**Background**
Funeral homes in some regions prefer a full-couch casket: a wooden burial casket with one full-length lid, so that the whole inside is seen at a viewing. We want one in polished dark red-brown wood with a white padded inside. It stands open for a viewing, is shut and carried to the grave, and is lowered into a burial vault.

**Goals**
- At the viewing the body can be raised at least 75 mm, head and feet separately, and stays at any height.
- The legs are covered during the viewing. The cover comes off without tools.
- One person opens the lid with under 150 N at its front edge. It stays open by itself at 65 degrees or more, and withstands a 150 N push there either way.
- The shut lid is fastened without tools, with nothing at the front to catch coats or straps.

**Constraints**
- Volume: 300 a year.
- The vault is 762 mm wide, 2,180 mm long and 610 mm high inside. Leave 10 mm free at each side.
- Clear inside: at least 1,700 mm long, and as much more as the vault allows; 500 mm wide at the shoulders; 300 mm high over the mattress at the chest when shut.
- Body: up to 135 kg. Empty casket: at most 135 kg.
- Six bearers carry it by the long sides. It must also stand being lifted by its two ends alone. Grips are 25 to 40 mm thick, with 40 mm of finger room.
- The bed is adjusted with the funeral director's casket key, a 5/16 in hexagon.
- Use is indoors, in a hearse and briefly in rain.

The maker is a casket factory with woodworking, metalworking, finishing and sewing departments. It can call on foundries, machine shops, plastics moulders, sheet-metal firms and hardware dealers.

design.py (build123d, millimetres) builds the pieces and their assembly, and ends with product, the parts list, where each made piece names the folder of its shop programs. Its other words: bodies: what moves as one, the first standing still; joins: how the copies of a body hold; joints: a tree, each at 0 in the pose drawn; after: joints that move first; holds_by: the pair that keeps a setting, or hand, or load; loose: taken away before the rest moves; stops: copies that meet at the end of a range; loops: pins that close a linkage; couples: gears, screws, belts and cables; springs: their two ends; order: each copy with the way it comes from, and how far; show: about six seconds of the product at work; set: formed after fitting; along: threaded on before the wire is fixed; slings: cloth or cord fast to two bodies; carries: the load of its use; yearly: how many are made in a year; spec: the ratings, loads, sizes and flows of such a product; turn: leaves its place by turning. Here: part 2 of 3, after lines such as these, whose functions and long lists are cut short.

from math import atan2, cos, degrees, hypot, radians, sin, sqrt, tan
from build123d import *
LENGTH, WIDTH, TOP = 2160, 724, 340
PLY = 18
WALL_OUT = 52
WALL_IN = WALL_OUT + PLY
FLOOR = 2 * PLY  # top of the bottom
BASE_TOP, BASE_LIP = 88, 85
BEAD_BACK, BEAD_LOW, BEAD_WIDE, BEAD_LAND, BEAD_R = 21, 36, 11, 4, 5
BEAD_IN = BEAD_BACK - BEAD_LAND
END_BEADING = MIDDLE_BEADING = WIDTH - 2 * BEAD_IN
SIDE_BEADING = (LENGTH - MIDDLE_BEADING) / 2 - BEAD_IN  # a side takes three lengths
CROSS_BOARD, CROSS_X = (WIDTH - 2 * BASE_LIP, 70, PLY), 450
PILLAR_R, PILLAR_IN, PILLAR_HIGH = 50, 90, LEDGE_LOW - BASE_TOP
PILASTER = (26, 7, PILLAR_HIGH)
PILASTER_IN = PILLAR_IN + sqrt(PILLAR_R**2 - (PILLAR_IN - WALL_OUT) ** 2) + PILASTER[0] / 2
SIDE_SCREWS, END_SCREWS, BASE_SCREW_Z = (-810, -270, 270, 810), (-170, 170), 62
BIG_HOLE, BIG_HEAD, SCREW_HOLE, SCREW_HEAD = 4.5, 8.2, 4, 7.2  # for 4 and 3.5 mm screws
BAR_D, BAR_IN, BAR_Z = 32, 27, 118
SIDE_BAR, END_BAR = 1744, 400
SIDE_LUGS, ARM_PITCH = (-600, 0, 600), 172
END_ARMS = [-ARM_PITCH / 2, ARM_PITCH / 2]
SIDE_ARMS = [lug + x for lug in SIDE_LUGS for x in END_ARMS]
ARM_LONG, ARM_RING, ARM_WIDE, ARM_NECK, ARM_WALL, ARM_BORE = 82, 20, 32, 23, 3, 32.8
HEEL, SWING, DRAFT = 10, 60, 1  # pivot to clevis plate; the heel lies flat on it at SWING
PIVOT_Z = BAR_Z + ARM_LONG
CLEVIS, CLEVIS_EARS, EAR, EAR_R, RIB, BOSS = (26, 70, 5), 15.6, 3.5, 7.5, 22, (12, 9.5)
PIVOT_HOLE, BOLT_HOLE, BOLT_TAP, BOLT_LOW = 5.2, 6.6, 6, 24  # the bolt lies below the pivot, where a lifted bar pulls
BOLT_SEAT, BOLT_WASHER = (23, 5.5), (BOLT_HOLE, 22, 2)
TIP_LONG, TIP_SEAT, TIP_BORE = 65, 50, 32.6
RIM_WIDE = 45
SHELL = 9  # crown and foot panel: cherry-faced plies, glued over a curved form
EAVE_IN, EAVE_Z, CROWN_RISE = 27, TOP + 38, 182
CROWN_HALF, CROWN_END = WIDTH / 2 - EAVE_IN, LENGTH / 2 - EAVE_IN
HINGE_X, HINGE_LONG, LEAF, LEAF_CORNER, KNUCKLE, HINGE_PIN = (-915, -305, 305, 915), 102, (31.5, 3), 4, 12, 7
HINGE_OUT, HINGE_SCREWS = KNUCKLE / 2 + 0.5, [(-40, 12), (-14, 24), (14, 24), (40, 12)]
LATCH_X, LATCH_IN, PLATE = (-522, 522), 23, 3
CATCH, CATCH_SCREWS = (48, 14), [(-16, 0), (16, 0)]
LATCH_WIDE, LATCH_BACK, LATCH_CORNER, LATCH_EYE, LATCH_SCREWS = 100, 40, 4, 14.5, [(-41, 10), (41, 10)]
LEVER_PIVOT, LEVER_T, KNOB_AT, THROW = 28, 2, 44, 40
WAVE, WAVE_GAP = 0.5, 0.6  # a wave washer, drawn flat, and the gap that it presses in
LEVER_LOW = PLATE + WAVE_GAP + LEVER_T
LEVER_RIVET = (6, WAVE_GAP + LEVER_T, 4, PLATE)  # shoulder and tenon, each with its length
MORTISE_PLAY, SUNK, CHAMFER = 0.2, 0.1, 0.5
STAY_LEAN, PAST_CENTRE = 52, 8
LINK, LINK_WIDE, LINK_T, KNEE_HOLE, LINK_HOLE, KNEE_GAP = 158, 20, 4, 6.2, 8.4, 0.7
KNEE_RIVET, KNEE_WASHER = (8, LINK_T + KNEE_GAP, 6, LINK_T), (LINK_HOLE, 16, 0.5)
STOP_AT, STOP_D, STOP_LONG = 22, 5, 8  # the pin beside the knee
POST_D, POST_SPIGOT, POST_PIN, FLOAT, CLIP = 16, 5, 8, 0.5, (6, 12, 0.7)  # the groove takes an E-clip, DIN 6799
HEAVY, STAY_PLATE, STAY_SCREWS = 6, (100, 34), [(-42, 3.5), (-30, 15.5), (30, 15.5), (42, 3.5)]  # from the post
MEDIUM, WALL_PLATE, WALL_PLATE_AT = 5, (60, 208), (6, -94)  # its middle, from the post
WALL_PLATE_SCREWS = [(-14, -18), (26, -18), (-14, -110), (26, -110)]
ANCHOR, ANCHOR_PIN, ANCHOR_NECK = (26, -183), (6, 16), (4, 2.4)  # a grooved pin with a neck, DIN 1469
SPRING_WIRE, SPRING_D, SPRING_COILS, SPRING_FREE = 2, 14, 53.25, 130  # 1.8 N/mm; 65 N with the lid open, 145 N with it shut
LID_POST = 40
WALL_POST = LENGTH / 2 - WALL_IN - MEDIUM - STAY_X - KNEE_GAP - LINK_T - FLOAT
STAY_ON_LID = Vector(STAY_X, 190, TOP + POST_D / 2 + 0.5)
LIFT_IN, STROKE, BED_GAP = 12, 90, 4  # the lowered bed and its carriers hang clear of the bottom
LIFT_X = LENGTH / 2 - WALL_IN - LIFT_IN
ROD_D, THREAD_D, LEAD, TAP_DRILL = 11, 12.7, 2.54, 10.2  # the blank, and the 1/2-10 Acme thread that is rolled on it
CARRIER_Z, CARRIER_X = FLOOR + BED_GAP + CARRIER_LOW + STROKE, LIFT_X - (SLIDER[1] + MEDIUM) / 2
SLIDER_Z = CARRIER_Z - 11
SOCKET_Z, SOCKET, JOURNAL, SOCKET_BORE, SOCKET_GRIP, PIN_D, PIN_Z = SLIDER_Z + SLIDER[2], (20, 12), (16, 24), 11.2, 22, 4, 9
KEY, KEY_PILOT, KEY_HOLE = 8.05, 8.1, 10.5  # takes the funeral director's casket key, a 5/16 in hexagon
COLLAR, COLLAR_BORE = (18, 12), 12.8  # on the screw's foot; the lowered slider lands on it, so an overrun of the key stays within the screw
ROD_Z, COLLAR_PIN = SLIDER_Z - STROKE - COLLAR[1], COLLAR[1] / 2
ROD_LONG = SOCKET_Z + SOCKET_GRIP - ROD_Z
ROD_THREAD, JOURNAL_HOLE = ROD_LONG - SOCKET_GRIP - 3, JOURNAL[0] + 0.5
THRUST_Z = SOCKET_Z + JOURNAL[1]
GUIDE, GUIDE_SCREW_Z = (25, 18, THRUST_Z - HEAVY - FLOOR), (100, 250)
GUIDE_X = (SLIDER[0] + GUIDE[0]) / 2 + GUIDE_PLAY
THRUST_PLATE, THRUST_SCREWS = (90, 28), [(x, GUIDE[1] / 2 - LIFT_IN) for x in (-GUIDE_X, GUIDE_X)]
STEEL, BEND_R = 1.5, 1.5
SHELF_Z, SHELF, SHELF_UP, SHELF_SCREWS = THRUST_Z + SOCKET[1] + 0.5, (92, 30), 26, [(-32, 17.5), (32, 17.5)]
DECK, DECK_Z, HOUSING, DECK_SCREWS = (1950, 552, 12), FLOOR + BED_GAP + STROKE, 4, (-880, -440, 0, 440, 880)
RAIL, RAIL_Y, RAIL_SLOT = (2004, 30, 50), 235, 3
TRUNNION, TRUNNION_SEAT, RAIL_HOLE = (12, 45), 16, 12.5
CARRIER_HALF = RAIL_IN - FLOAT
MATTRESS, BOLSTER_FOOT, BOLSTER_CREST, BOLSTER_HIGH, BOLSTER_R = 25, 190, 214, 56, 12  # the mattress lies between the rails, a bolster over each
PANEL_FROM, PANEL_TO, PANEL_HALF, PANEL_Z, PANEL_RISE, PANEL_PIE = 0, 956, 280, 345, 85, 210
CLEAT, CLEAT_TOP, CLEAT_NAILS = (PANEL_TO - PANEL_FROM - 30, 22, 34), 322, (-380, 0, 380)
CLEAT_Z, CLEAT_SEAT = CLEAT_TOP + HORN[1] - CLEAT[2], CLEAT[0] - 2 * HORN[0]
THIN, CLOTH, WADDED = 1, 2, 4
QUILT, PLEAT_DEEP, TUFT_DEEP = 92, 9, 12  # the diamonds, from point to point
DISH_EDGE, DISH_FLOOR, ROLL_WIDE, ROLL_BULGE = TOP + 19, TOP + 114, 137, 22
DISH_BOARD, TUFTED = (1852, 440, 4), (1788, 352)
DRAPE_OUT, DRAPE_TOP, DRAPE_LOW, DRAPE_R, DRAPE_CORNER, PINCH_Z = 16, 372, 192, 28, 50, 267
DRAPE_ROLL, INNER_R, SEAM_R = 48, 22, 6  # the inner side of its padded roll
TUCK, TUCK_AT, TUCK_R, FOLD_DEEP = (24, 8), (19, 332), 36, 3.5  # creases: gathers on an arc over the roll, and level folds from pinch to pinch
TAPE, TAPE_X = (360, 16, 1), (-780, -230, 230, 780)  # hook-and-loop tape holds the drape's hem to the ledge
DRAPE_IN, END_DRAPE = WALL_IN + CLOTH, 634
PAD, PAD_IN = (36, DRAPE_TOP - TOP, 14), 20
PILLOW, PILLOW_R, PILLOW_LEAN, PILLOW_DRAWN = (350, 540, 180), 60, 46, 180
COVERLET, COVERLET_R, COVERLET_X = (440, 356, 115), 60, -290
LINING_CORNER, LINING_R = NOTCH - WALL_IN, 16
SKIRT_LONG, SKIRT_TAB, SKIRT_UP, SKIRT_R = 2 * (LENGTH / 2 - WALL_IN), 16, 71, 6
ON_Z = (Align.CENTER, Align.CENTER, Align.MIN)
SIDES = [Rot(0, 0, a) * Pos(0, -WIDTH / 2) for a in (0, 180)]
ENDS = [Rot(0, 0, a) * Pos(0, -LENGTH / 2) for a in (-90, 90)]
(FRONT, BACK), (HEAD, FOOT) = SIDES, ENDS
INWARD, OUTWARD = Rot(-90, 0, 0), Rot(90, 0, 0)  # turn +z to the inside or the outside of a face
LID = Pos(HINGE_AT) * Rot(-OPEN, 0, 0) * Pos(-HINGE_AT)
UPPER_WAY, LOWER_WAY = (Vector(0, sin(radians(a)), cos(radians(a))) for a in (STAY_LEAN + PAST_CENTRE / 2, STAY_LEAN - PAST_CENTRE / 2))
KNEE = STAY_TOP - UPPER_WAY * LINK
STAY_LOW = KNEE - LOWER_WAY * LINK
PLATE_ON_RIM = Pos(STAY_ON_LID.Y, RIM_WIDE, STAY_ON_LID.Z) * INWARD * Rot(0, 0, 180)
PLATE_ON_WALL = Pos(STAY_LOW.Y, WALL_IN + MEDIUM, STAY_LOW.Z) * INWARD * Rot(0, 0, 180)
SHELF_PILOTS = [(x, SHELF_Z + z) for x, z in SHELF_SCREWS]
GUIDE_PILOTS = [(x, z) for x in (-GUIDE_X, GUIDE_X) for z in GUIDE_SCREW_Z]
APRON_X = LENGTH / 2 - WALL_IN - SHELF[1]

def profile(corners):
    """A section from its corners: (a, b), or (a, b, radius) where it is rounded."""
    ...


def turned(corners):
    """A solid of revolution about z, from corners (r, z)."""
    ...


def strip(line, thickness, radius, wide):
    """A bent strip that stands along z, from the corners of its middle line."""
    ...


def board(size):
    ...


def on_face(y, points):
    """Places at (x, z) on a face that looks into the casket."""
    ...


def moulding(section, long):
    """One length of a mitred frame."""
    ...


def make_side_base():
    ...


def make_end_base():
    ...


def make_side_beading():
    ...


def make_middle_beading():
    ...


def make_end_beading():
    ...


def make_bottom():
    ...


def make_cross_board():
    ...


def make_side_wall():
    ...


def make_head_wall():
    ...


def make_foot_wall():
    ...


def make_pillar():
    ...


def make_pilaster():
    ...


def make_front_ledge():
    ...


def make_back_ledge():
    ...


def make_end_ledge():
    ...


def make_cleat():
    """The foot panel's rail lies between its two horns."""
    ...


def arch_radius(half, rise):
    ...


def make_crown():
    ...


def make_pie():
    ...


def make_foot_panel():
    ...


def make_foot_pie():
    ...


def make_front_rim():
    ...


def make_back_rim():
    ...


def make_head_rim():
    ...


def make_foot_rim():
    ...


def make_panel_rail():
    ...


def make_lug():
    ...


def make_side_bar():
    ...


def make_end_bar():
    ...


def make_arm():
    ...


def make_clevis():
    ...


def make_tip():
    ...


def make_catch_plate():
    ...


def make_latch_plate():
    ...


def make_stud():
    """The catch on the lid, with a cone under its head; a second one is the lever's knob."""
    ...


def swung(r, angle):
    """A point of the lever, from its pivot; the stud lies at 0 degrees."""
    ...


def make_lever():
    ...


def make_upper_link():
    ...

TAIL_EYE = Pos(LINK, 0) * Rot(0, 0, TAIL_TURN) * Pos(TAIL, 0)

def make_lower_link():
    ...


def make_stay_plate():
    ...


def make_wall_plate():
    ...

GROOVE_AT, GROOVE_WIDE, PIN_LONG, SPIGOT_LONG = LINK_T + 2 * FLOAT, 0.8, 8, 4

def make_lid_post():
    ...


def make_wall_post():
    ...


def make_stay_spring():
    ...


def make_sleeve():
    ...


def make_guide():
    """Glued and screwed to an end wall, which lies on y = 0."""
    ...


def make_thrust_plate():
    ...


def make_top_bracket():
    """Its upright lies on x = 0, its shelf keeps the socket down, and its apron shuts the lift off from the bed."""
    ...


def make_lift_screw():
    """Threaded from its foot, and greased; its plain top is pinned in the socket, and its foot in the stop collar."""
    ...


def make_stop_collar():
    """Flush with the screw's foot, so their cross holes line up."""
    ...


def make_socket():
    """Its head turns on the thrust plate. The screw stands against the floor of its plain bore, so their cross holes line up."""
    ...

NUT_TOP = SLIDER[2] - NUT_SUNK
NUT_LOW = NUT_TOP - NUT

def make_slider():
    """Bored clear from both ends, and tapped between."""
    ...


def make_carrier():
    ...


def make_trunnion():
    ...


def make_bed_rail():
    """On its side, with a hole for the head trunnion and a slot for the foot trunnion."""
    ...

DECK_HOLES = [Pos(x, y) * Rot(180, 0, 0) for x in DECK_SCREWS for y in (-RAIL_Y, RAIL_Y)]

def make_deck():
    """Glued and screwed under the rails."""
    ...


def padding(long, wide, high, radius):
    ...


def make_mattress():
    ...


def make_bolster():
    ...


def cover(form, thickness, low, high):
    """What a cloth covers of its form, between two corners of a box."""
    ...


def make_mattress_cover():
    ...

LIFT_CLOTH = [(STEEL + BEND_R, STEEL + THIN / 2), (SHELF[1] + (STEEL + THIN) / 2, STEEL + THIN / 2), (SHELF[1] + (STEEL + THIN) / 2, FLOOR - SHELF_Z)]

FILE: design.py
def make_lift_cloth():
    with BuildPart() as part:
        add(strip(LIFT_CLOTH, THIN, BEND_R + STEEL, SHELF[0]))
        with Locations(Pos(LIFT_IN, STEEL) * INWARD):
            Hole(KEY_HOLE / 2)
    return part.part

def pleats(long, wide, skin):
    """Two crossing sets of creases below z = skin, which meet in a pinch at the origin."""
    pitch = QUILT / sqrt(2)
    r = arch_radius(pitch / 2, PLEAT_DEEP + 0.5)
    with BuildSketch() as crease:
        Rectangle(pitch - 2, 2 * (PLEAT_DEEP + 1 + skin))
        with Locations((-pitch / 2, 0.5 - r), (pitch / 2, 0.5 - r)):
            Circle(r + skin, mode=Mode.SUBTRACT)
    with BuildPart() as groove:
        with BuildSketch(Plane.XZ):
            add(crease.faces().sort_by(Axis.Y)[-1])
        extrude(amount=wide / sqrt(2) + pitch / 2, both=True)
    count = 2 * round((long + wide) / 2 / QUILT) + 1
    return [[place * Rot(0, 0, angle) * groove.part for place in GridLocations(QUILT, 0, count, 1).local_locations] for angle in (45, -45)]


def cushion(size, radius, skin, quilted=True):
    """A well rounded block about the origin, its top face pleated."""
    with BuildPart() as part:
        Box(*[s + 2 * skin for s in size])
        fillet(part.edges(), radius + skin)
        for creases in pleats(*size[:2], skin) if quilted else ():
            add([Pos(0, 0, size[2] / 2) * c for c in creases], mode=Mode.SUBTRACT)
    return part.part


def pillow_form(skin):
    return cushion(PILLOW, PILLOW_R, skin)


def pillow_back_form(skin):
    return cushion(PILLOW, PILLOW_R, skin, quilted=False)


def coverlet_form(skin):
    return cushion((*COVERLET[:2], 2 * COVERLET[2]), COVERLET_R, skin)


UPPER_HALF = ((-WIDTH, -WIDTH, 0), (WIDTH, WIDTH, TOP))


def make_pillow_face():
    return cover(pillow_form, CLOTH, *UPPER_HALF)


def make_pillow_back():
    return cover(pillow_back_form, CLOTH, *UPPER_HALF)


def make_pillow_insert():
    return Pos(0, 0, -PLEAT_DEEP / 2) * cushion((*PILLOW[:2], PILLOW[2] - PLEAT_DEEP), PILLOW_R, 0, quilted=False)


def make_coverlet():
    return cover(coverlet_form, CLOTH, *UPPER_HALF)


def make_coverlet_wadding():
    with BuildPart() as part:
        Box(*COVERLET[:2], COVERLET[2] - PLEAT_DEEP, align=ON_Z)
        fillet(part.edges().filter_by(lambda edge: edge.center().Z > 0), COVERLET_R)
    return part.part


def vee(root, skin):
    """The section of a crease in cloth that faces +y."""
    wide, deep = TUCK
    root += skin * hypot(wide / 2, deep) / (wide / 2)
    return profile([(0, root), (wide / 2, root + deep), (-wide / 2, root + deep)])


def tuck(skin):
    """One gather over the drape's roll."""
    with BuildPart() as part:
        revolve(vee(TUCK_R, skin), Axis.X, 150)
    return Pos(0, *TUCK_AT) * Rot(30, 0, 0) * part.part


def drape_form(long, skin, corners):
    """The gathered, padded roll on a ledge and the pleated skirt below it; with corners it turns to both ends."""
    out, deep, low = DRAPE_OUT + skin, 200, DRAPE_LOW - 4
    with BuildPart() as part:
        with Locations((0, -out, low - skin)):
            Box(long + 2 * out, deep, DRAPE_TOP - low + 2 * skin, align=(Align.CENTER, Align.MIN, Align.MIN))
        fillet(part.edges().filter_by(Axis.Z), DRAPE_CORNER + skin)
        fillet(part.edges().group_by(Axis.Z)[0] + part.edges().group_by(Axis.Z)[-1], DRAPE_R + skin)
        top = DRAPE_TOP + skin + 0.05
        hem = TOP + 2 * TAPE[2] + skin
        well = profile([(DRAPE_ROLL + skin, hem, SEAM_R - skin), (deep, hem), (deep, top + 9), (0, top + 9), (0, top), (DRAPE_ROLL + skin, top, INNER_R + skin)])
        add(moulding(well, long), mode=Mode.SUBTRACT)
        for side in (-1, 1) if corners else ():
            add(Pos(side * long / 2, WIDTH / 2) * Rot(0, 0, 90 * side) * moulding(well, WIDTH), mode=Mode.SUBTRACT)
        for creases in pleats(long, DRAPE_TOP - low, skin):
            add([Pos(0, -DRAPE_OUT, PINCH_Z) * OUTWARD * c for c in creases], mode=Mode.SUBTRACT)
        with GridLocations(QUILT / 2, 0, 2 * int(long / QUILT - 0.5), 1):
            add(tuck(skin), mode=Mode.SUBTRACT)
        with BuildSketch(Plane((0, 0, PINCH_Z), (0, 0, 1), (1, 0, 0))):
            with GridLocations(QUILT / 2, 0, 3, 1):
                add(vee(DRAPE_OUT - FOLD_DEEP, skin))
        extrude(amount=long, both=True, mode=Mode.SUBTRACT)
    return part.part


def front_drape_form(skin):
    return drape_form(LENGTH, skin, True)


def end_drape_form(skin):
    return drape_form(END_DRAPE + 2 * QUILT, skin, False)


def make_front_drape():
    return cover(front_drape_form, THIN, (-LENGTH, -WIDTH, DRAPE_LOW), (LENGTH, DRAPE_IN, 2 * TOP))


def make_end_drape():
    return cover(end_drape_form, THIN, (-END_DRAPE / 2, -WIDTH, DRAPE_LOW), (END_DRAPE / 2, DRAPE_IN, 2 * TOP))


FRONT_PAD, END_PAD = LENGTH - DRAPE_ROLL, END_DRAPE


def make_front_pad():
    return padding(FRONT_PAD, *PAD)


def make_end_pad():
    return padding(END_PAD, *PAD)


ROLL_CHORD = Vector(ROLL_WIDE, DISH_FLOOR - DISH_EDGE)
ROLL_R = arch_radius(ROLL_CHORD.length / 2, ROLL_BULGE)
ROLL_CENTRE = Vector(RIM_WIDE, DISH_EDGE) + ROLL_CHORD / 2 + ROLL_CHORD.normalized().rotate(Axis.Z, 90) * (ROLL_R - ROLL_BULGE)


def dish_form(skin):
    """What lies behind the lid's cloth: four convex rolls round a flat floor."""
    with BuildPart() as part:
        with Locations((0, 0, DISH_FLOOR - skin)):
            Box(LENGTH - RIM_WIDE, WIDTH - RIM_WIDE, 20, align=ON_Z)
        with BuildSketch(mode=Mode.PRIVATE) as roll:
            with Locations(ROLL_CENTRE):
                Circle(ROLL_R + skin)
            with Locations((RIM_WIDE / 2, DISH_FLOOR + 10)):
                Rectangle(WIDTH / 2, TOP, align=(Align.MIN, Align.MAX), mode=Mode.INTERSECT)
        add([face * moulding(roll.sketch, long) for faces, long in ((SIDES, LENGTH), (ENDS, WIDTH)) for face in faces])
    return part.part


def make_dish():
    x, y = LENGTH / 2 - RIM_WIDE, WIDTH / 2 - RIM_WIDE
    return cover(dish_form, CLOTH, (-x, -y, TOP), (x, y, DISH_FLOOR + 1))


def roll_section():
    """The padding of a roll, between cloth, rim, crown and dish board."""
    r = arch_radius(CROWN_HALF, CROWN_RISE)
    with BuildSketch() as section:
        with Locations((RIM_WIDE, DISH_FLOOR)):
            Rectangle(WIDTH / 2, TOP, align=(Align.MIN, Align.MAX))
        with Locations(ROLL_CENTRE):
            Circle(ROLL_R, mode=Mode.INTERSECT)
        with Locations((WIDTH / 2, EAVE_Z + CROWN_RISE - r)):
            Circle(r - SHELL, mode=Mode.INTERSECT)
    return section.sketch


def make_side_roll():
    return moulding(roll_section(), LENGTH)


def make_end_roll():
    return moulding(roll_section(), WIDTH)


def make_dish_board():
    return board(DISH_BOARD)


def tufts(skin, hollow):
    """Diamond puffs whose points, the tufts, lie just below z = 0."""
    r = arch_radius(QUILT / 2, TUFT_DEEP)
    with BuildPart() as puff:
        with BuildSketch(Plane.XY.offset(-10)):
            RegularPolygon(QUILT / 2, 4)
        extrude(amount=40)
        with Locations(Pos(0, 0, TUFT_DEEP - r - 2) * Rot(0, 90, 0)):
            Sphere(r + skin, mode=Mode.INTERSECT)
            if hollow:
                Sphere(r, mode=Mode.SUBTRACT)
    columns, rows = (int(size / QUILT) + 1 for size in TUFTED)
    first, *others = [Pos(i * QUILT / 2, j * QUILT / 2) * puff.part for i in range(-columns, columns + 1) for j in range(-rows, rows + 1) if (i + j) % 2]
    return first.fuse(*others, glue=True)


def make_tufted_panel():
    with BuildPart() as part:
        add(tufts(WADDED, hollow=True), clean=False)
        Box(*TUFTED, 2 * TUFT_DEEP, align=ON_Z, mode=Mode.INTERSECT)
    return part.part


LINING_X, LINING_Y = LENGTH / 2 - WALL_IN - CLOTH / 2, WIDTH / 2 - WALL_IN - CLOTH / 2
HALF_LINING = [(LINING_X - LINING_CORNER, -LINING_Y), (LINING_X, LINING_CORNER - LINING_Y), (LINING_X, -SHELF[0] / 2 - 1)]
LINING = [(-x, y) for x, y in HALF_LINING[::-1]] + HALF_LINING  # along one side, from lift to lift
LINING_HIGH, LINING_Z = TOP - FLOOR, (TOP + FLOOR) / 2
CLEAT_X = (PANEL_FROM + PANEL_TO) / 2
# Windows for what is fixed to the walls: x, y, z, wide, high
FRONT_WINDOWS, BACK_WINDOWS = ([(x, -LINING_Y, CLEAT_Z + CLEAT[2] / 2, CLEAT[0] + 2, CLEAT[2] + 2)] for x in (CLEAT_X, -CLEAT_X))
BACK_WINDOWS += [(-LINING_X, WALL_PLATE_AT[0] - STAY_LOW.Y, STAY_LOW.Z + WALL_PLATE_AT[1] + 10, WALL_PLATE[0] + 8, WALL_PLATE[1] + 24)]


def lining(windows):
    with BuildPart() as part:
        with Locations((0, 0, LINING_Z)):
            add(strip(LINING, CLOTH, LINING_R, LINING_HIGH))
        for x, y, z, wide, high in windows:
            with Locations(Pos(x, y, z) * Rot(0, 0, 90 * (abs(x) == LINING_X))):
                Box(wide, 2 * CLOTH, high, mode=Mode.SUBTRACT)
    return part.part


def make_front_lining():
    return lining(FRONT_WINDOWS)


def make_back_lining():
    return lining(BACK_WINDOWS)


SKIRT_TOP = (LID * BACK * Pos(0, SKIRT_UP, ROLL_CENTRE.Y - sqrt((ROLL_R + CLOTH) ** 2 - (SKIRT_UP - ROLL_CENTRE.X) ** 2))).position
SKIRT_Y = WIDTH / 2 - WALL_IN - CLOTH
SKIRT = [(SKIRT_Y, TOP + CLOTH / 2), (SKIRT_Y + SKIRT_TAB, TOP + CLOTH / 2), (SKIRT_TOP.Y, SKIRT_TOP.Z)]


def make_skirt():
    return strip(SKIRT, CLOTH, SKIRT_R, SKIRT_LONG)

# ---------------------------------------------------------------- bought parts
def make_wood_screw(d, long):
    return turned([(0, 0), (d, 0), (d / 2, -d / 2), (d / 2, 1.2 * d - long), (0.15, -long), (0, -long)])


def make_pan_screw():
    return turned([(0, 2.9), (2.25, 2.9), (3.3, 1.6), (3.3, 0), (1.75, 0), (1.75, -13.2), (0.35, -16), (0, -16)])


def make_bolt():
    return turned([(0, 3.3), (2.1, 3.3), (4.75, 1.3), (5.25, 0.5), (5.25, 0), (3, 0), (3, -24.4), (2.4, -25), (0, -25)])


def make_tubular_rivet(d, grip):
    """Its hollow end is rolled over to a set height, so the shank doesn't swell."""
    end = -grip - 0.2
    return turned([(0, 0.3 * d), (0.6 * d, 0.25 * d), (0.9 * d, 0), (d / 2, 0), (d / 2, end), (0.8 * d, end), (0.7 * d, end - 0.2 * d), (0.35 * d, end - 0.1 * d),
                   (0.35 * d, end + 0.3 * d), (0, end + 0.5 * d)])

def make_shoulder_rivet(d, long, tenon, grip):
    """The shoulder, on z = 0, sets the play; only the tenon below it is upset."""
    return turned([(0, long + 1.5), (0.85 * d, long + 1.5), (0.85 * d, long), (d / 2, long), (d / 2, 0), (tenon / 2, 0), (tenon / 2, -grip),
                   (0.75 * tenon, -grip), (0.6 * tenon, -grip - 0.35 * tenon), (0, -grip - 0.4 * tenon)])


def make_washer(bore, outside, high):
    return turned([(bore / 2, 0), (outside / 2, 0), (outside / 2, high), (bore / 2, high)])


def make_clip():
    with BuildPart() as part:
        add(make_washer(*CLIP))
        Box(CLIP[1], 0.88 * CLIP[0], 2 * CLIP[2], align=(Align.MIN, Align.CENTER, Align.CENTER), mode=Mode.SUBTRACT)
    return part.part


def make_anchor_pin():
    (d, long), (neck, wide) = ANCHOR_PIN, ANCHOR_NECK
    low, high = SPRING_OFF - wide / 2, SPRING_OFF + wide / 2
    return turned([(0, -MEDIUM), (d / 2, -MEDIUM), (d / 2, low), (neck / 2, low), (neck / 2, high), (d / 2, high), (d / 2, long - MEDIUM), (0, long - MEDIUM)])


def make_nail():
    return turned([(0, 0), (1.2, 0), (0.8, -1), (0.8, -33), (0, -35)])


def make_hinge_leaf(pinned):
    """One leaf of a butt hinge, its face on z = 0; the pinned one has the outer knuckles."""
    with BuildPart() as part:
        with BuildSketch():
            add(profile([(-HINGE_LONG / 2, 0), (HINGE_LONG / 2, 0), (HINGE_LONG / 2, LEAF[0], LEAF_CORNER), (-HINGE_LONG / 2, LEAF[0], LEAF_CORNER)]))
        extrude(amount=-LEAF[1])
        with Locations(HINGE_SCREWS):
            CounterSinkHole(BIG_HOLE / 2, BIG_HEAD / 2, counter_sink_angle=90)
        quarter = HINGE_LONG / 4
        for x, long in ((-1.5 * quarter, quarter), (1.5 * quarter, quarter)) if pinned else ((0, 2 * quarter - 0.4),):
            with Locations((x, -HINGE_OUT)):
                Cylinder(KNUCKLE / 2, long, rotation=(0, 90, 0))
                Box(long, HINGE_OUT, LEAF[1], align=(Align.CENTER, Align.MIN, Align.MAX))
        with Locations(Pos(0, -HINGE_OUT) * Rot(0, 90, 0)):
            Cylinder(HINGE_PIN / 2 + (0 if pinned else 0.05), HINGE_LONG, mode=Mode.ADD if pinned else Mode.SUBTRACT)
    return part.part


# ---------------------------------------------------------------- places
FACES = [(face, SIDE_ARMS) for face in SIDES] + [(face, END_ARMS) for face in ENDS]
ARMS = [face * Pos(x, BAR_IN, BAR_Z) for face, arms in FACES for x in arms]
WALL = Pos(0, WALL_IN) * INWARD * Rot(0, 0, 180)
BEAD = Pos(0, BEAD_IN, BEAD_LOW + BEAD_WIDE / 2) * OUTWARD
LATCHES = [FRONT * Pos(x, LATCH_IN, TOP) for x in LATCH_X]
CATCHES = [LID * place * Rot(180, 0, 0) for place in LATCHES]
LEAVES = [BACK * Pos(x, 0, TOP) for x in HINGE_X]
LID_LEAVES = [LID * place * Rot(0, 180, 0) for place in LEAVES]
LEVERS = [at * Pos(0, LEVER_PIVOT, LEVER_T / 2 - LEVER_LOW) * Rot(0, flip, 0) * Rot(0, 0, -THROW) for at, flip in zip(LATCHES, (0, 180))]
KNOBS = [Pos((at * Pos(*swung(KNOB_AT, THROW / 2))).position) * Pos(0, 0, -LEVER_T / 2) * Rot(180, 0, 0) for at in LEVERS]
STAY = Location(Plane(KNEE, UPPER_WAY, (1, 0, 0)))
LOWER_LINK = STAY * Pos(0, 0, KNEE_GAP) * Rot(0, 0, 180 + PAST_CENTRE)
ON_RIM = LID * FOOT * PLATE_ON_RIM
ON_WALL = FOOT * PLATE_ON_WALL
POSTS, SPRING_OFF = [(ON_RIM, LID_POST), (ON_WALL, WALL_POST)], WALL_POST + FLOAT + LINK_T / 2
SPRING_TOP = (LOWER_LINK * TAIL_EYE * Pos(0, 0, LINK_T / 2)).position
SPRING_LOW = (ON_WALL * Pos(*ANCHOR, SPRING_OFF) * Pos(0, -(ANCHOR_NECK[0] + SPRING_WIRE) / 2)).position
SPRING_WAY = SPRING_TOP - SPRING_LOW
SPRING_LONG = SPRING_WAY.length
LIFTS = [face * Pos(0, WALL_IN + LIFT_IN) for face in ENDS]
CARRIERS = [at * Pos(0, LIFT_X - CARRIER_X, CARRIER_Z) * OUTWARD for at in LIFTS]
BRACKETS = [face * Pos(0, WALL_IN, SHELF_Z) * Location(Plane.YZ) for face in ENDS]
TAPES = [face * Pos(x, WALL_IN - TAPE[1] / 2, TOP) for face, xs in ((FRONT, TAPE_X), (HEAD, [0]), (FOOT, [0])) for x in xs]
DECK_TOP = DECK_Z + DECK[2]
END_DRAPES = [face * Pos(side * (END_DRAPE / 2 - WIDTH / 2 + DRAPE_IN), 0) for face, side in zip(ENDS, (-1, 1))]
# The pillow stands on the bolsters and leans on the head lift's cloth.
UP, ALONG = (Vector(sin(radians(a)), 0, cos(radians(a))) for a in (PILLOW_LEAN, PILLOW_LEAN + 90))
PILLOW_Z = DECK_TOP + BOLSTER_HIGH + THIN + PILLOW_R + CLOTH - ALONG.Z * (PILLOW[0] / 2 - PILLOW_R) + UP.Z * (PILLOW[2] / 2 - PILLOW_R)
PILLOW_X = -APRON_X - STEEL / 2 - BEND_R + (BEND_R + STEEL + THIN + CLOTH + PILLOW[2] / 2 - (PILLOW_Z - SHELF_Z + BEND_R) * UP.Z) / UP.X
PILLOW_AT = Pos(PILLOW_X, 0, PILLOW_Z) * Rot(0, PILLOW_LEAN, 0)
PILLOW_HEEL = (PILLOW_AT * Pos(PILLOW[0] / 2 - PILLOW_R, 0, PILLOW_R - PILLOW[2] / 2)).position

if __name__ == "__main__":
    side_base, end_base = make_side_base(), make_end_base()
    side_beading, middle_beading, end_beading = make_side_beading(), make_middle_beading(), make_end_beading()
    cross_board, side_wall, pillar, pilaster, end_ledge = make_cross_board(), make_side_wall(), make_pillar(), make_pilaster(), make_end_ledge()
    cleat, crown_pie, panel_rail, side_roll, end_roll = make_cleat(), make_pie(), make_panel_rail(), make_side_roll(), make_end_roll()
    lug, side_bar, end_bar, arm, clevis, tip = make_lug(), make_side_bar(), make_end_bar(), make_arm(), make_clevis(), make_tip()
    catch_plate, stud, latch_plate, lever = make_catch_plate(), make_stud(), make_latch_plate(), make_lever()
    thrust_plate, top_bracket, lift_screw, socket = make_thrust_plate(), make_top_bracket(), make_lift_screw(), make_socket()
    guide, slider, carrier, trunnion, lift_cloth = make_guide(), make_slider(), make_carrier(), make_trunnion(), make_lift_cloth()
    bed_rail, bolster, end_drape, end_pad, tape = make_bed_rail(), make_bolster(), make_end_drape(), make_end_pad(), board(TAPE)
    base_screw, screw, pan_screw, bolt, nail = make_wood_screw(4, 35), make_wood_screw(3.5, 20), make_pan_screw(), make_bolt(), make_nail()
    plate_screw, hinge_screw, long_screw, bolt_washer = make_wood_screw(4, 20), make_wood_screw(4, 25), make_wood_screw(4, 30), make_washer(*BOLT_WASHER)
    arm_rivet, lever_rivet = make_tubular_rivet(5, ARM_NECK), make_shoulder_rivet(*LEVER_RIVET)
    wave_washer, pin, clip = make_washer(6.4, 12, WAVE), make_washer(2.4, PIN_D, JOURNAL[0]), make_clip()
    stop_collar, collar_pin = make_stop_collar(), make_washer(2.4, PIN_D, COLLAR[0])
    leaf, lid_leaf = make_hinge_leaf(True), make_hinge_leaf(False)
    assembly = Compound(children=[
        *[face * side_base for face in SIDES],  # Side base
        *[face * end_base for face in ENDS],  # End base
        *[face * BEAD * Rot(0, 0, a) * Pos((MIDDLE_BEADING + SIDE_BEADING) / 2, 0) * side_beading for face in SIDES for a in (180, 0)],  # Side beading
        *[face * BEAD * middle_beading for face in SIDES],  # Middle beading
        *[face * BEAD * end_beading for face in ENDS],  # End beading
        *[Location((x, 0, 0), (0, 0, 90)) * cross_board for x in (-CROSS_X, CROSS_X)],  # Cross board
        Location((0, 0, PLY)) * make_bottom(),  # Bottom-1
        *[face * WALL * side_wall for face in SIDES],  # Side wall
        HEAD * WALL * make_head_wall(),  # Head wall-1
        FOOT * WALL * make_foot_wall(),  # Foot wall-1
        *[face * at * base_screw for face, xs in zip(SIDES + ENDS, (SIDE_SCREWS,) * 2 + (END_SCREWS,) * 2) for at in on_face(WALL_IN, [(x, BASE_SCREW_Z) for x in xs])],  # Base screw
        *[face * Location((side * (LENGTH / 2 - PILLAR_IN), PILLAR_IN, BASE_TOP + PILLAR_HIGH / 2), (0, 0, 45 * side - 90)) * Rot(0, 90, 0) * pillar for face in SIDES for side in (-1, 1)],  # Pillar
        *[face * Pos(side * (long / 2 - PILASTER_IN), WALL_OUT - PILASTER[1] / 2, BASE_TOP) * pilaster for face, long in zip(SIDES + ENDS, (LENGTH, LENGTH, WIDTH, WIDTH)) for side in (-1, 1)],  # Pilaster
        FRONT * make_front_ledge(),  # Front ledge-1
        BACK * make_back_ledge(),  # Back ledge-1
        *[face * end_ledge for face in ENDS],  # End ledge
        *[face * Pos(x, WALL_OUT, PIVOT_Z) * OUTWARD * lug for face, xs in zip(SIDES + ENDS, (SIDE_LUGS, SIDE_LUGS, [0], [0])) for x in xs],  # Lug
        *[face * Pos(0, BAR_IN, BAR_Z) * side_bar for face in SIDES],  # Side bar
        *[face * Pos(0, BAR_IN, BAR_Z) * end_bar for face in ENDS],  # End bar
        *[face * Pos(side * (long / 2 - TIP_SEAT), BAR_IN, BAR_Z) * Rot(0, 90 * side, 0) * tip for face, long in zip(SIDES + ENDS, (SIDE_BAR, SIDE_BAR, END_BAR, END_BAR)) for side in (-1, 1)],  # Tip
        *[at * arm for at in ARMS],  # Arm
        *[at * Pos(0, ARM_RING - SUNK) * INWARD * screw for at in ARMS],  # Bar screw
        *[at * Pos(0, HEEL + CLEVIS[2], ARM_LONG) * OUTWARD * clevis for at in ARMS],  # Clevis
        *[at * Pos(ARM_NECK / 2, 0, ARM_LONG) * Rot(0, 90, 0) * arm_rivet for at in ARMS],  # Arm rivet
        *[at * Pos(0, WALL_IN - BAR_IN - BOLT_SEAT[1], ARM_LONG - BOLT_LOW) * INWARD * bolt_washer for at in ARMS],  # Bolt washer
        *[at * Pos(0, WALL_IN - BAR_IN - BOLT_SEAT[1] + BOLT_WASHER[2], ARM_LONG - BOLT_LOW) * INWARD * bolt for at in ARMS],  # Handle bolt
        Location((0, 0, 0)) * make_front_lining(),  # Front lining-1
        Location((0, 0, 0), (0, 0, 180)) * make_back_lining(),  # Back lining-1
        *[face * Pos(side * CLEAT_X, WALL_IN + CLEAT[1] / 2, CLEAT_Z) * cleat for face, side in zip(SIDES, (1, -1))],  # Cleat
        *[face * at * nail for face, side in zip(SIDES, (1, -1)) for at in on_face(WALL_IN + CLEAT[1], [(side * CLEAT_X + x, CLEAT_Z + 10) for x in CLEAT_NAILS])],  # Nail
        *[face * Pos(x, WALL_IN, FLOOR) * guide for face in ENDS for x in (-GUIDE_X, GUIDE_X)],  # Guide
        *[face * at * long_screw for face in ENDS for at in on_face(WALL_IN + GUIDE[1] - SUNK, GUIDE_PILOTS)],  # Guide screw
        *[at * Pos(0, 0, THRUST_Z) * thrust_plate for at in LIFTS],  # Thrust plate
        *[at * Pos(x, y, THRUST_Z - SUNK) * long_screw for at in LIFTS for x, y in THRUST_SCREWS],  # Thrust screw
        *[at * Pos(0, 0, ROD_Z) * lift_screw for at in LIFTS],  # Lift screw
        *[at * Pos(0, 0, SOCKET_Z) * socket for at in LIFTS],  # Socket
        *[at * Pos(-JOURNAL[0] / 2, 0, SOCKET_Z + PIN_Z) * Rot(0, 90, 0) * pin for at in LIFTS],  # Spring pin
        *[at * Pos(0, 0, ROD_Z) * stop_collar for at in LIFTS],  # Stop collar
        *[at * Pos(-COLLAR[0] / 2, 0, ROD_Z + COLLAR_PIN) * Rot(0, 90, 0) * collar_pin for at in LIFTS],  # Collar pin
        *[at * Pos(0, 0, SLIDER_Z) * slider for at in LIFTS],  # Slider
        *[at * carrier for at in CARRIERS],  # Carrier
        *[at * Pos(side * (CARRIER_HALF - TRUNNION_SEAT + TRUNNION[1] / 2), 0) * trunnion for at in CARRIERS for side in (-1, 1)],  # Trunnion
        *[at * top_bracket for at in BRACKETS],  # Top bracket
        *[face * at * pan_screw for face in ENDS for at in on_face(WALL_IN + STEEL, SHELF_PILOTS)],  # Wall screw
        *[at * lift_cloth for at in BRACKETS],  # Lift cloth
        *[Location((0, y, CARRIER_Z), (90, 0, 0)) * bed_rail for y in (-RAIL_Y, RAIL_Y)],  # Bed rail
        Location((0, 0, DECK_Z)) * make_deck(),  # Deck-1
        *[Pos(0, 0, DECK_Z + SUNK) * at * long_screw for at in DECK_HOLES],  # Deck screw
        Location((0, 0, DECK_TOP)) * make_mattress(),  # Mattress-1
        *[Location((0, 0, DECK_TOP), (0, 0, a)) * bolster for a in (180, 0)],  # Bolster
        Pos(0, 0, DECK_TOP) * Location(Plane.YZ) * make_mattress_cover(),  # Mattress cover-1
        Location((COVERLET_X, 0, DECK_TOP + MATTRESS + THIN)) * make_coverlet(),  # Coverlet-1
        Location((COVERLET_X, 0, DECK_TOP + MATTRESS + THIN)) * make_coverlet_wadding(),  # Coverlet wadding-1
        *[at * latch_plate for at in LATCHES],  # Latch plate
        *[at * lever for at in LEVERS],  # Lever
        *[at * Pos(0, LEVER_PIVOT, -PLATE - WAVE_GAP) * wave_washer for at in LATCHES],  # Wave washer
        *[at * Pos(0, LEVER_PIVOT, -PLATE) * Rot(180, 0, 0) * lever_rivet for at in LATCHES],  # Lever rivet
        *[at * Pos(x, y, -SUNK) * screw for at in LATCHES for x, y in LATCH_SCREWS],  # Latch screw
        *[at * leaf for at in LEAVES],  # Hinge leaf
        *[at * lid_leaf for at in LID_LEAVES],  # Lid leaf
        *[at * Pos(x, y, -SUNK) * hinge_screw for at in LEAVES for x, y in HINGE_SCREWS],  # Hinge screw
        *[at * Pos(x, y, -SUNK) * hinge_screw for at in LID_LEAVES for x, y in HINGE_SCREWS],  # Lid screw
        LID * FRONT * make_front_rim(),  # Front rim-1
        LID * BACK * make_back_rim(),  # Back rim-1
        LID * HEAD * make_head_rim(),  # Head rim-1
        LID * FOOT * make_foot_rim(),  # Foot rim-1
        LID * Pos(0, 0, EAVE_Z) * make_crown(),  # Crown-1
        *[LID * Rot(0, 0, a) * Pos(CROWN_END - CROWN_HALF, 0, EAVE_Z) * crown_pie for a in (180, 0)],  # Pie
        LID * Pos(0, 0, DISH_FLOOR) * make_dish_board(),  # Dish board-1

        *[LID * face * side_roll for face in SIDES],  # Side roll
        *[LID * face * end_roll for face in ENDS],  # End roll
        LID * make_dish(),  # Dish-1
        LID * Location((0, 0, DISH_FLOOR - CLOTH), (180, 0, 0)) * make_tufted_panel(),  # Tufted panel-1
        *[at * catch_plate for at in CATCHES],  # Catch plate
        *[at * stud for at in CATCHES + KNOBS],  # Stud
        *[at * Pos(x, y, -SUNK) * screw for at in CATCHES for x, y in CATCH_SCREWS],  # Catch screw
        ON_RIM * make_stay_plate(),  # Stay plate-1
        ON_WALL * make_wall_plate(),  # Wall plate-1

        ON_RIM * make_lid_post(),  # Lid post-1
        ON_WALL * make_wall_post(),  # Wall post-1
        ON_WALL * Pos(*ANCHOR) * make_anchor_pin(),  # Anchor pin-1
        *[ON_RIM * Pos(x, y, -SUNK) * long_screw for x, y in STAY_SCREWS],  # Rim screw
        *[ON_WALL * Pos(x, y, -SUNK) * plate_screw for x, y in WALL_PLATE_SCREWS],  # Stay screw
        STAY * make_upper_link(),  # Upper link-1
        LOWER_LINK * make_lower_link(),  # Lower link-1
        LOWER_LINK * Pos(STOP_AT, 0, LINK_T - STOP_LONG) * make_washer(3, STOP_D, STOP_LONG),  # Stop pin-1
        LOWER_LINK * Pos(0, 0, -KNEE_WASHER[2]) * make_washer(*KNEE_WASHER),  # Knee washer-1
        LOWER_LINK * Rot(180, 0, 0) * make_shoulder_rivet(*KNEE_RIVET),  # Knee rivet-1
        Location(Plane(SPRING_LOW, SPRING_WAY.cross(Vector(1, 0, 0)), SPRING_WAY)) * make_stay_spring(),  # Stay spring-1
        *[at * Pos(0, 0, long + GROOVE_AT) * clip for at, long in POSTS],  # Clip
        Location(Plane(KNEE - (LINK_T / 2, 0, 0), (1, 0, 0), UPPER_WAY)) * make_sleeve(),  # Sleeve-1
        Location(Plane.YZ) * make_skirt(),  # Skirt-1
        Location((0, 0, PANEL_Z)) * make_foot_panel(),  # Foot panel-1
        Location((PANEL_TO - PANEL_PIE, 0, PANEL_Z)) * make_foot_pie(),  # Foot pie-1
        *[Location((CLEAT_X, 0, 0), (0, 0, a)) * panel_rail for a in (180, 0)],  # Panel rail
        *[at * tape for at in TAPES],  # Hook tape
        *[at * Pos(0, 0, TAPE[2]) * tape for at in TAPES],  # Loop tape
        FRONT * make_front_drape(),  # Front drape-1
        *[at * end_drape for at in END_DRAPES],  # End drape
        FRONT * Pos(0, PAD_IN, TOP) * make_front_pad(),  # Front pad-1
        *[at * Pos(0, PAD_IN, TOP) * end_pad for at in END_DRAPES],  # End pad
        PILLOW_AT * make_pillow_face(),  # Pillow face-1
        PILLOW_AT * Rot(180, 0, 0) * make_pillow_back(),  # Pillow back-1
        PILLOW_AT * make_pillow_insert(),  # Pillow insert-1
    ])


def copies(name, *numbers):
    return [f"{name}-{n}" for n in numbers]


def upto(name, count):
    return copies(name, *range(1, count + 1))


def made(material, finish, *names, **more):
    return {name: {"folder": name.lower().replace(" ", "_"), "material": material, "finish": finish, **more} for name in names}


def lift_thread(male, low, high):
    return [{"male": male, "d": THREAD_D, "pitch": LEAD, "from": [0, 0, low], "to": [0, 0, high]}]


def join(how, firsts, seconds):
    """Each of the first copies to each of the second."""
    return [[a, b, how] for a in firsts for b in seconds]


def pair(how, firsts, seconds):
    return [[a, b, how] for a, b in zip(firsts, seconds)]


def put(names, way=(0, 0, 1), travel=400):
    return {"put": [names] if isinstance(names, str) else names, "from": list(way), "travel": travel}


def way_of(place, *way):
    """A direction of a face or of the lid, in the product's frame."""
    return (place * Pos(*way)).position - place.position


STAIN, WHITE, ANTIQUE = "#560d12 paint", "#f6f5f1 fabric", "#a8976a brass"
WALLS, BASES = ["Side wall-1", "Side wall-2", "Head wall-1", "Foot wall-1"], upto("Side base", 2) + upto("End base", 2)
LEDGES, RIMS = ["Front ledge-1", "Back ledge-1", *upto("End ledge", 2)], ["Front rim-1", "Back rim-1", "Head rim-1", "Foot rim-1"]
BARS, ROLLS = upto("Side bar", 2) + upto("End bar", 2), upto("Side roll", 2) + upto("End roll", 2)
LININGS, BEADINGS = ["Front lining-1", "Back lining-1"], upto("Side beading", 4) + upto("Middle beading", 2) + upto("End beading", 2)
DRAPES = ["Front drape-1", *upto("End drape", 2)]
HANDLES, BOTH_ENDS = ["front handle", "back handle", "head handle", "foot handle"], ((1, "head"), (2, "foot"))
ARM_NUMBERS, LUG_NUMBERS = (range(1, 7), range(7, 13), (13, 14), (15, 16)), ((1, 2, 3), (4, 5, 6), (7,), (8,))
SCREW_NUMBERS, PILLAR_NUMBERS, BEADED = (range(1, 5), range(5, 9), (9, 10), (11, 12)), ((1, 2), (3, 4), (4, 1), (2, 3)), (0, 0, 1, 1, 0, 1, 2, 3)
OUT = [way_of(face, 0, -1, 0) for face in SIDES + ENDS]
RUN = [way_of(face, 1, 0, 0) for face in SIDES + ENDS]
LID_DOWN, X, Y, Z = way_of(LID, 0, 0, -1), Vector(1, 0, 0), Vector(0, 1, 0), Vector(0, 0, 1)
SHUT_SPAN = hypot(STAY_ON_LID.Y - STAY_LOW.Y, STAY_ON_LID.Z - STAY_LOW.Z)
FOLD = PAST_CENTRE + 180 - 2 * degrees(atan2(SHUT_SPAN / 2, sqrt(LINK**2 - SHUT_SPAN**2 / 4)))  # of the knee, when the lid is shut
TURNS = 360 * STROKE / LEAD
BODY_WEIGHT, OWN_WEIGHT, HAND = 1325, 1225, 150


def handle_steps(k):
    """Arms threaded on the bar, screwed and riveted to their clevises; then the handle is bolted to its wall."""
    arms = ARM_NUMBERS[k]
    steps = [put(BARS[k])]
    steps += [put(f"Arm-{n}", -RUN[k], SIDE_BAR) for n in arms[::-1]]
    steps += [put(copies("Bar screw", *arms), -OUT[k], 30), put(copies("Clevis", *arms), -OUT[k], 40), put(copies("Arm rivet", *arms), RUN[k], 30),
              put(f"Tip-{2 * k + 1}", -RUN[k], 60), put(f"Tip-{2 * k + 2}", RUN[k], 60)]
    return [{"group": HANDLES[k], "steps": steps}, put("@" + HANDLES[k], OUT[k], 80), *[put(copies(part, *arms), -OUT[k], 50) for part in ("Bolt washer", "Handle bolt")]]


def lift_steps(n):
    """Slider and trunnions are welded to the carrier; the screw, pinned in its socket, goes down through thrust plate and slider, and takes its collar."""
    way = RUN[n + 1]
    return [{"group": f"screw {n}", "steps": [put(f"Lift screw-{n}"), put(f"Socket-{n}", Z, 40), put(f"Spring pin-{n}", way, 30)]},
            {"group": f"lift {n}", "steps": [put(f"Carrier-{n}"), put(f"Slider-{n}", OUT[n + 1], 30), put(f"Trunnion-{2 * n - 1}", -way, 30), put(f"Trunnion-{2 * n}", way, 30),
                                             put(f"Thrust plate-{n}", Z, 30), put(f"@screw {n}", Z, ROD_LONG + 10),
                                             put(f"Stop collar-{n}", -Z, 30), put(f"Collar pin-{n}", way, 30)]}]


def latch_steps(n):
    lever = {"group": f"lever {n}", "steps": [put(f"Lever-{n}"), put(f"Stud-{n + 2}", -Z, 20)]}
    steps = [lever, put(f"Latch plate-{n}"), put(f"Wave washer-{n}", -Z, 20), put(f"@lever {n}", -Z, 20), put(f"Lever rivet-{n}", -Z, 20)]
    return [{"group": f"latch {n}", "steps": steps}, put(f"@latch {n}", Z, 30),
            {"group": f"catch {n}", "steps": [put(f"Catch plate-{n}"), put(f"Stud-{n}", LID_DOWN, 20)]}]


product = {
    "name": "Full-couch wooden casket",
    "yearly": 300,
    "pieces": {
        **made("cherry", STAIN, "Side base", "End base", "Side beading", "Middle beading", "End beading", "Pillar", "Pilaster", "Front ledge", "Back ledge", "End ledge", "Lug",
               "Side bar", "End bar", "Front rim", "Back rim", "Head rim", "Foot rim", "Panel rail", "Cleat"),
        **made("plywood", STAIN, "Side wall", "Head wall", "Foot wall", "Crown", "Pie", "Foot panel", "Foot pie"),  # faced with cherry veneer
        **made("plywood", STAIN, "Bottom"),
        **made("plywood", "plywood", "Deck", "Dish board"),
        **made("ash", "ash", "Cross board", "Bed rail", "Guide"),
        **made("zinc", ANTIQUE, "Arm", "Clevis", "Tip"),
        **made("steel DC01", "blackened steel", "Catch plate", "Latch plate", "Lever"),
        **made("mild steel S235", "blackened steel", "Stud"),
        **made("steel DC01", "white paint", "Top bracket"),
        **made("structural steel S355", "white paint", "Stay plate", "Wall plate", "Lid post", "Wall post", "Upper link", "Lower link"),
        **made("spring steel", "zinc steel", "Stay spring"),
        **made("mild steel S235", "zinc steel", "Thrust plate"),
        **made("structural steel S355", "zinc steel", "Carrier", "Trunnion"),
        **made("structural steel S355", "zinc steel", "Slider", threads=lift_thread(False, NUT_LOW, NUT_TOP)),
        **made("cold-heading steel C10C", "zinc steel", "Lift screw", threads=lift_thread(True, 0, ROD_THREAD)),
        **made("free-cutting steel 11SMnPb30", "zinc steel", "Socket"),
        **made("foam", WHITE, "Mattress", "Bolster", "Front pad", "End pad", "Side roll", "End roll"),
        **made("fabric", WHITE, "Front lining", "Back lining", "Lift cloth", "Skirt", "Sleeve", "Dish", "Tufted panel", "Mattress cover", "Coverlet",
               "Front drape", "End drape", "Pillow face", "Pillow back"),
        **made("free-cutting steel 11SMnPb30", "zinc steel", "Stop collar"),
        **{name: {"bought": "WOOD 3.5x20"} for name in ("Bar screw", "Latch screw", "Catch screw")},
        **{name: {"bought": "WOOD 4x25"} for name in ("Hinge screw", "Lid screw")},
        **{name: {"bought": "WOOD 4x30"} for name in ("Rim screw", "Guide screw", "Thrust screw", "Deck screw")},
        **{name: {"bought": "butt hinge 102 x 76 x 3", "material": "steel", "finish": "brass", "grams": 115} for name in ("Hinge leaf", "Lid leaf")},
        **{f"{half} tape": {"bought": f"{half.lower()} tape 16 x 360", "material": "fabric", "finish": WHITE, "grams": 2} for half in ("Hook", "Loop")},
        "Stay screw": {"bought": "WOOD 4x20"},
        "Base screw": {"bought": "WOOD 4x35"},
        "Wall screw": {"bought": "TAPPING 3.5x16"},
        "Handle bolt": {"bought": "ISO7380 M6x25"},
        "Bolt washer": {"bought": "washer ISO 7094, 6.6 x 22 x 2", "material": "steel", "finish": "zinc steel", "grams": 5},
        "Arm rivet": {"bought": "semi-tubular rivet DIN 6791 5 x 26", "material": "steel", "finish": ANTIQUE, "grams": 4, "set": True},
        "Lever rivet": {"bought": "shoulder rivet 6 x 2.6, tenon 4", "material": "steel", "finish": "blackened steel", "grams": 2, "set": True},
        "Knee rivet": {"bought": "shoulder rivet 8 x 4.7, tenon 6", "material": "steel", "finish": "zinc steel", "grams": 5, "set": True},
        "Wave washer": {"bought": "DIN137 M6"},
        "Knee washer": {"bought": "nylon washer 8.4 x 16 x 0.5", "material": "PA6", "finish": "white plastic", "grams": 0.1},
        "Clip": {"bought": "DIN6799 6"},
        "Stop pin": {"bought": "spring pin ISO 8752 5 x 8", "material": "spring steel", "finish": "blackened steel", "grams": 1},
        "Anchor pin": {"bought": "grooved pin with neck DIN 1469 6 x 16", "material": "steel", "finish": "zinc steel", "grams": 3},
        "Spring pin": {"bought": "spring pin ISO 8752 4 x 16", "material": "spring steel", "finish": "blackened steel", "grams": 1},
        "Collar pin": {"bought": "spring pin ISO 8752 4 x 18", "material": "spring steel", "finish": "blackened steel", "grams": 1},
        "Nail": {"bought": "panel nail 1.6 x 35", "material": "steel", "finish": "zinc steel", "grams": 0.5},
        "Pillow insert": {"bought": "polyester fibre pillow insert 540 x 350", "material": "foam", "finish": WHITE, "grams": 700},
        "Coverlet wadding": {"bought": "polyester wadding, folded", "material": "foam", "finish": WHITE, "grams": 350},
    },
    "bodies": {
        "shell": ["Bottom-1"],
        "lid": [*RIMS, *ROLLS, "Crown-1", *upto("Pie", 2), "Dish board-1", "Dish-1", "Tufted panel-1", *upto("Catch plate", 2), *upto("Stud", 2), *upto("Catch screw", 4),
                *upto("Lid leaf", 4), *upto("Lid screw", 16), "Stay plate-1", "Lid post-1", *upto("Rim screw", 4), "Clip-1"],
        "upper link": ["Upper link-1", "Sleeve-1"],
        "lower link": ["Lower link-1", "Stop pin-1", "Knee washer-1", "Knee rivet-1"],
        **{name: [BARS[k], *copies("Tip", 2 * k + 1, 2 * k + 2), *[c for part in ("Arm", "Bar screw", "Arm rivet") for c in copies(part, *ARM_NUMBERS[k])]]
           for k, name in enumerate(HANDLES)},
        **{f"{end} lever": [f"Lever-{n}", f"Stud-{n + 2}"] for n, end in BOTH_ENDS},
        **{f"{end} screw": [f"Lift screw-{n}", f"Socket-{n}", f"Spring pin-{n}", f"Stop collar-{n}", f"Collar pin-{n}"] for n, end in BOTH_ENDS},
        **{f"{end} carrier": [f"Carrier-{n}", f"Slider-{n}", *copies("Trunnion", 2 * n - 1, 2 * n)] for n, end in BOTH_ENDS},
        "bed": [*upto("Bed rail", 2), "Deck-1", *upto("Deck screw", 10), "Mattress-1", *upto("Bolster", 2), "Mattress cover-1", "Coverlet-1", "Coverlet wadding-1"],
        "drape": [*DRAPES, "Front pad-1", *upto("End pad", 2), *upto("Loop tape", 6)],
        "pillow": ["Pillow face-1", "Pillow back-1", "Pillow insert-1"],
    },
    "joins": [
        *[j for frame in (BASES, WALLS, LEDGES, RIMS) for j in join("glue", frame[:2], frame[2:])],
        *join("glue", ["Bottom-1"], BASES + WALLS + upto("Cross board", 2)),
        *pair("glue", BASES, WALLS), *pair("glue", LEDGES, WALLS),
        *[j for k in range(4) for j in join("glue", [WALLS[k]], copies("Pillar", *PILLAR_NUMBERS[k]) + copies("Pilaster", 2 * k + 1, 2 * k + 2) + copies("Lug", *LUG_NUMBERS[k]))],
        *pair("glue", [BASES[k] for k in BEADED], BEADINGS), *pair("glue", WALLS, upto("Cleat", 2)), *pair("glue", 2 * WALLS[2:], copies("Guide", 1, 3, 2, 4)),
        *pair("glue", upto("Top bracket", 2), upto("Lift cloth", 2)), *pair("glue", WALLS, LININGS), *join("glue", WALLS[2:], LININGS),  # the linings are also stapled
        *[j for k in range(4) for j in join("glue", [BARS[k]], copies("Tip", 2 * k + 1, 2 * k + 2))],
        *join("glue", ["Crown-1"], RIMS[:2] + upto("Pie", 2) + ROLLS[:2]), *pair("glue", upto("Pie", 2), RIMS[2:]), *pair("glue", upto("Pie", 2), ROLLS[2:]),
        *join("glue", ["Dish-1", "Dish board-1"], ROLLS), *join("glue", ["Dish-1"], ["Dish board-1", *RIMS]), ["Tufted panel-1", "Dish-1", "sew"],
        *pair("weld", upto("Stud", 4), upto("Catch plate", 2) + upto("Lever", 2)),  # plug welds from behind
        ["Lid post-1", "Stay plate-1", "weld"], ["Wall post-1", "Wall plate-1", "weld"],  # bevelled, welded all round and ground flush
        *pair("weld", 3 * upto("Carrier", 2), upto("Slider", 2) + copies("Trunnion", 1, 3, 2, 4)),  # MIG fillets
        *pair("press", 2 * upto("Spring pin", 2), upto("Socket", 2) + upto("Lift screw", 2)), ["Stop pin-1", "Lower link-1", "press"], ["Anchor pin-1", "Wall plate-1", "press"],
        *pair("press", 2 * upto("Collar pin", 2), upto("Stop collar", 2) + upto("Lift screw", 2)),
        *join("glue", ["Deck-1"], [*upto("Bed rail", 2), "Mattress-1", *upto("Bolster", 2), "Mattress cover-1"]),
        ["Coverlet-1", "Mattress cover-1", "rests"],
        *join("glue", ["Foot panel-1"], ["Foot pie-1", *upto("Panel rail", 2)]), *pair("rests", upto("Panel rail", 2), upto("Cleat", 2)),
        *join("sew", ["Front drape-1"], upto("End drape", 2)), ["Front drape-1", "Front pad-1", "glue"], *pair("glue", upto("End drape", 2), upto("End pad", 2)),
        *pair("glue", upto("Hook tape", 6), 4 * LEDGES[:1] + LEDGES[2:]), *pair("sew", upto("Loop tape", 6), 3 * DRAPES[:1] + DRAPES),  # the hook tape is also stapled
        ["Pillow back-1", "Pillow face-1", "sew"],
        ["Skirt-1", "Back ledge-1", "glue"], ["Skirt-1", "Dish-1", "sew"],
        ["Sleeve-1", "Upper link-1", "glue"],  # its cuffs are drawn tight with thread
    ],
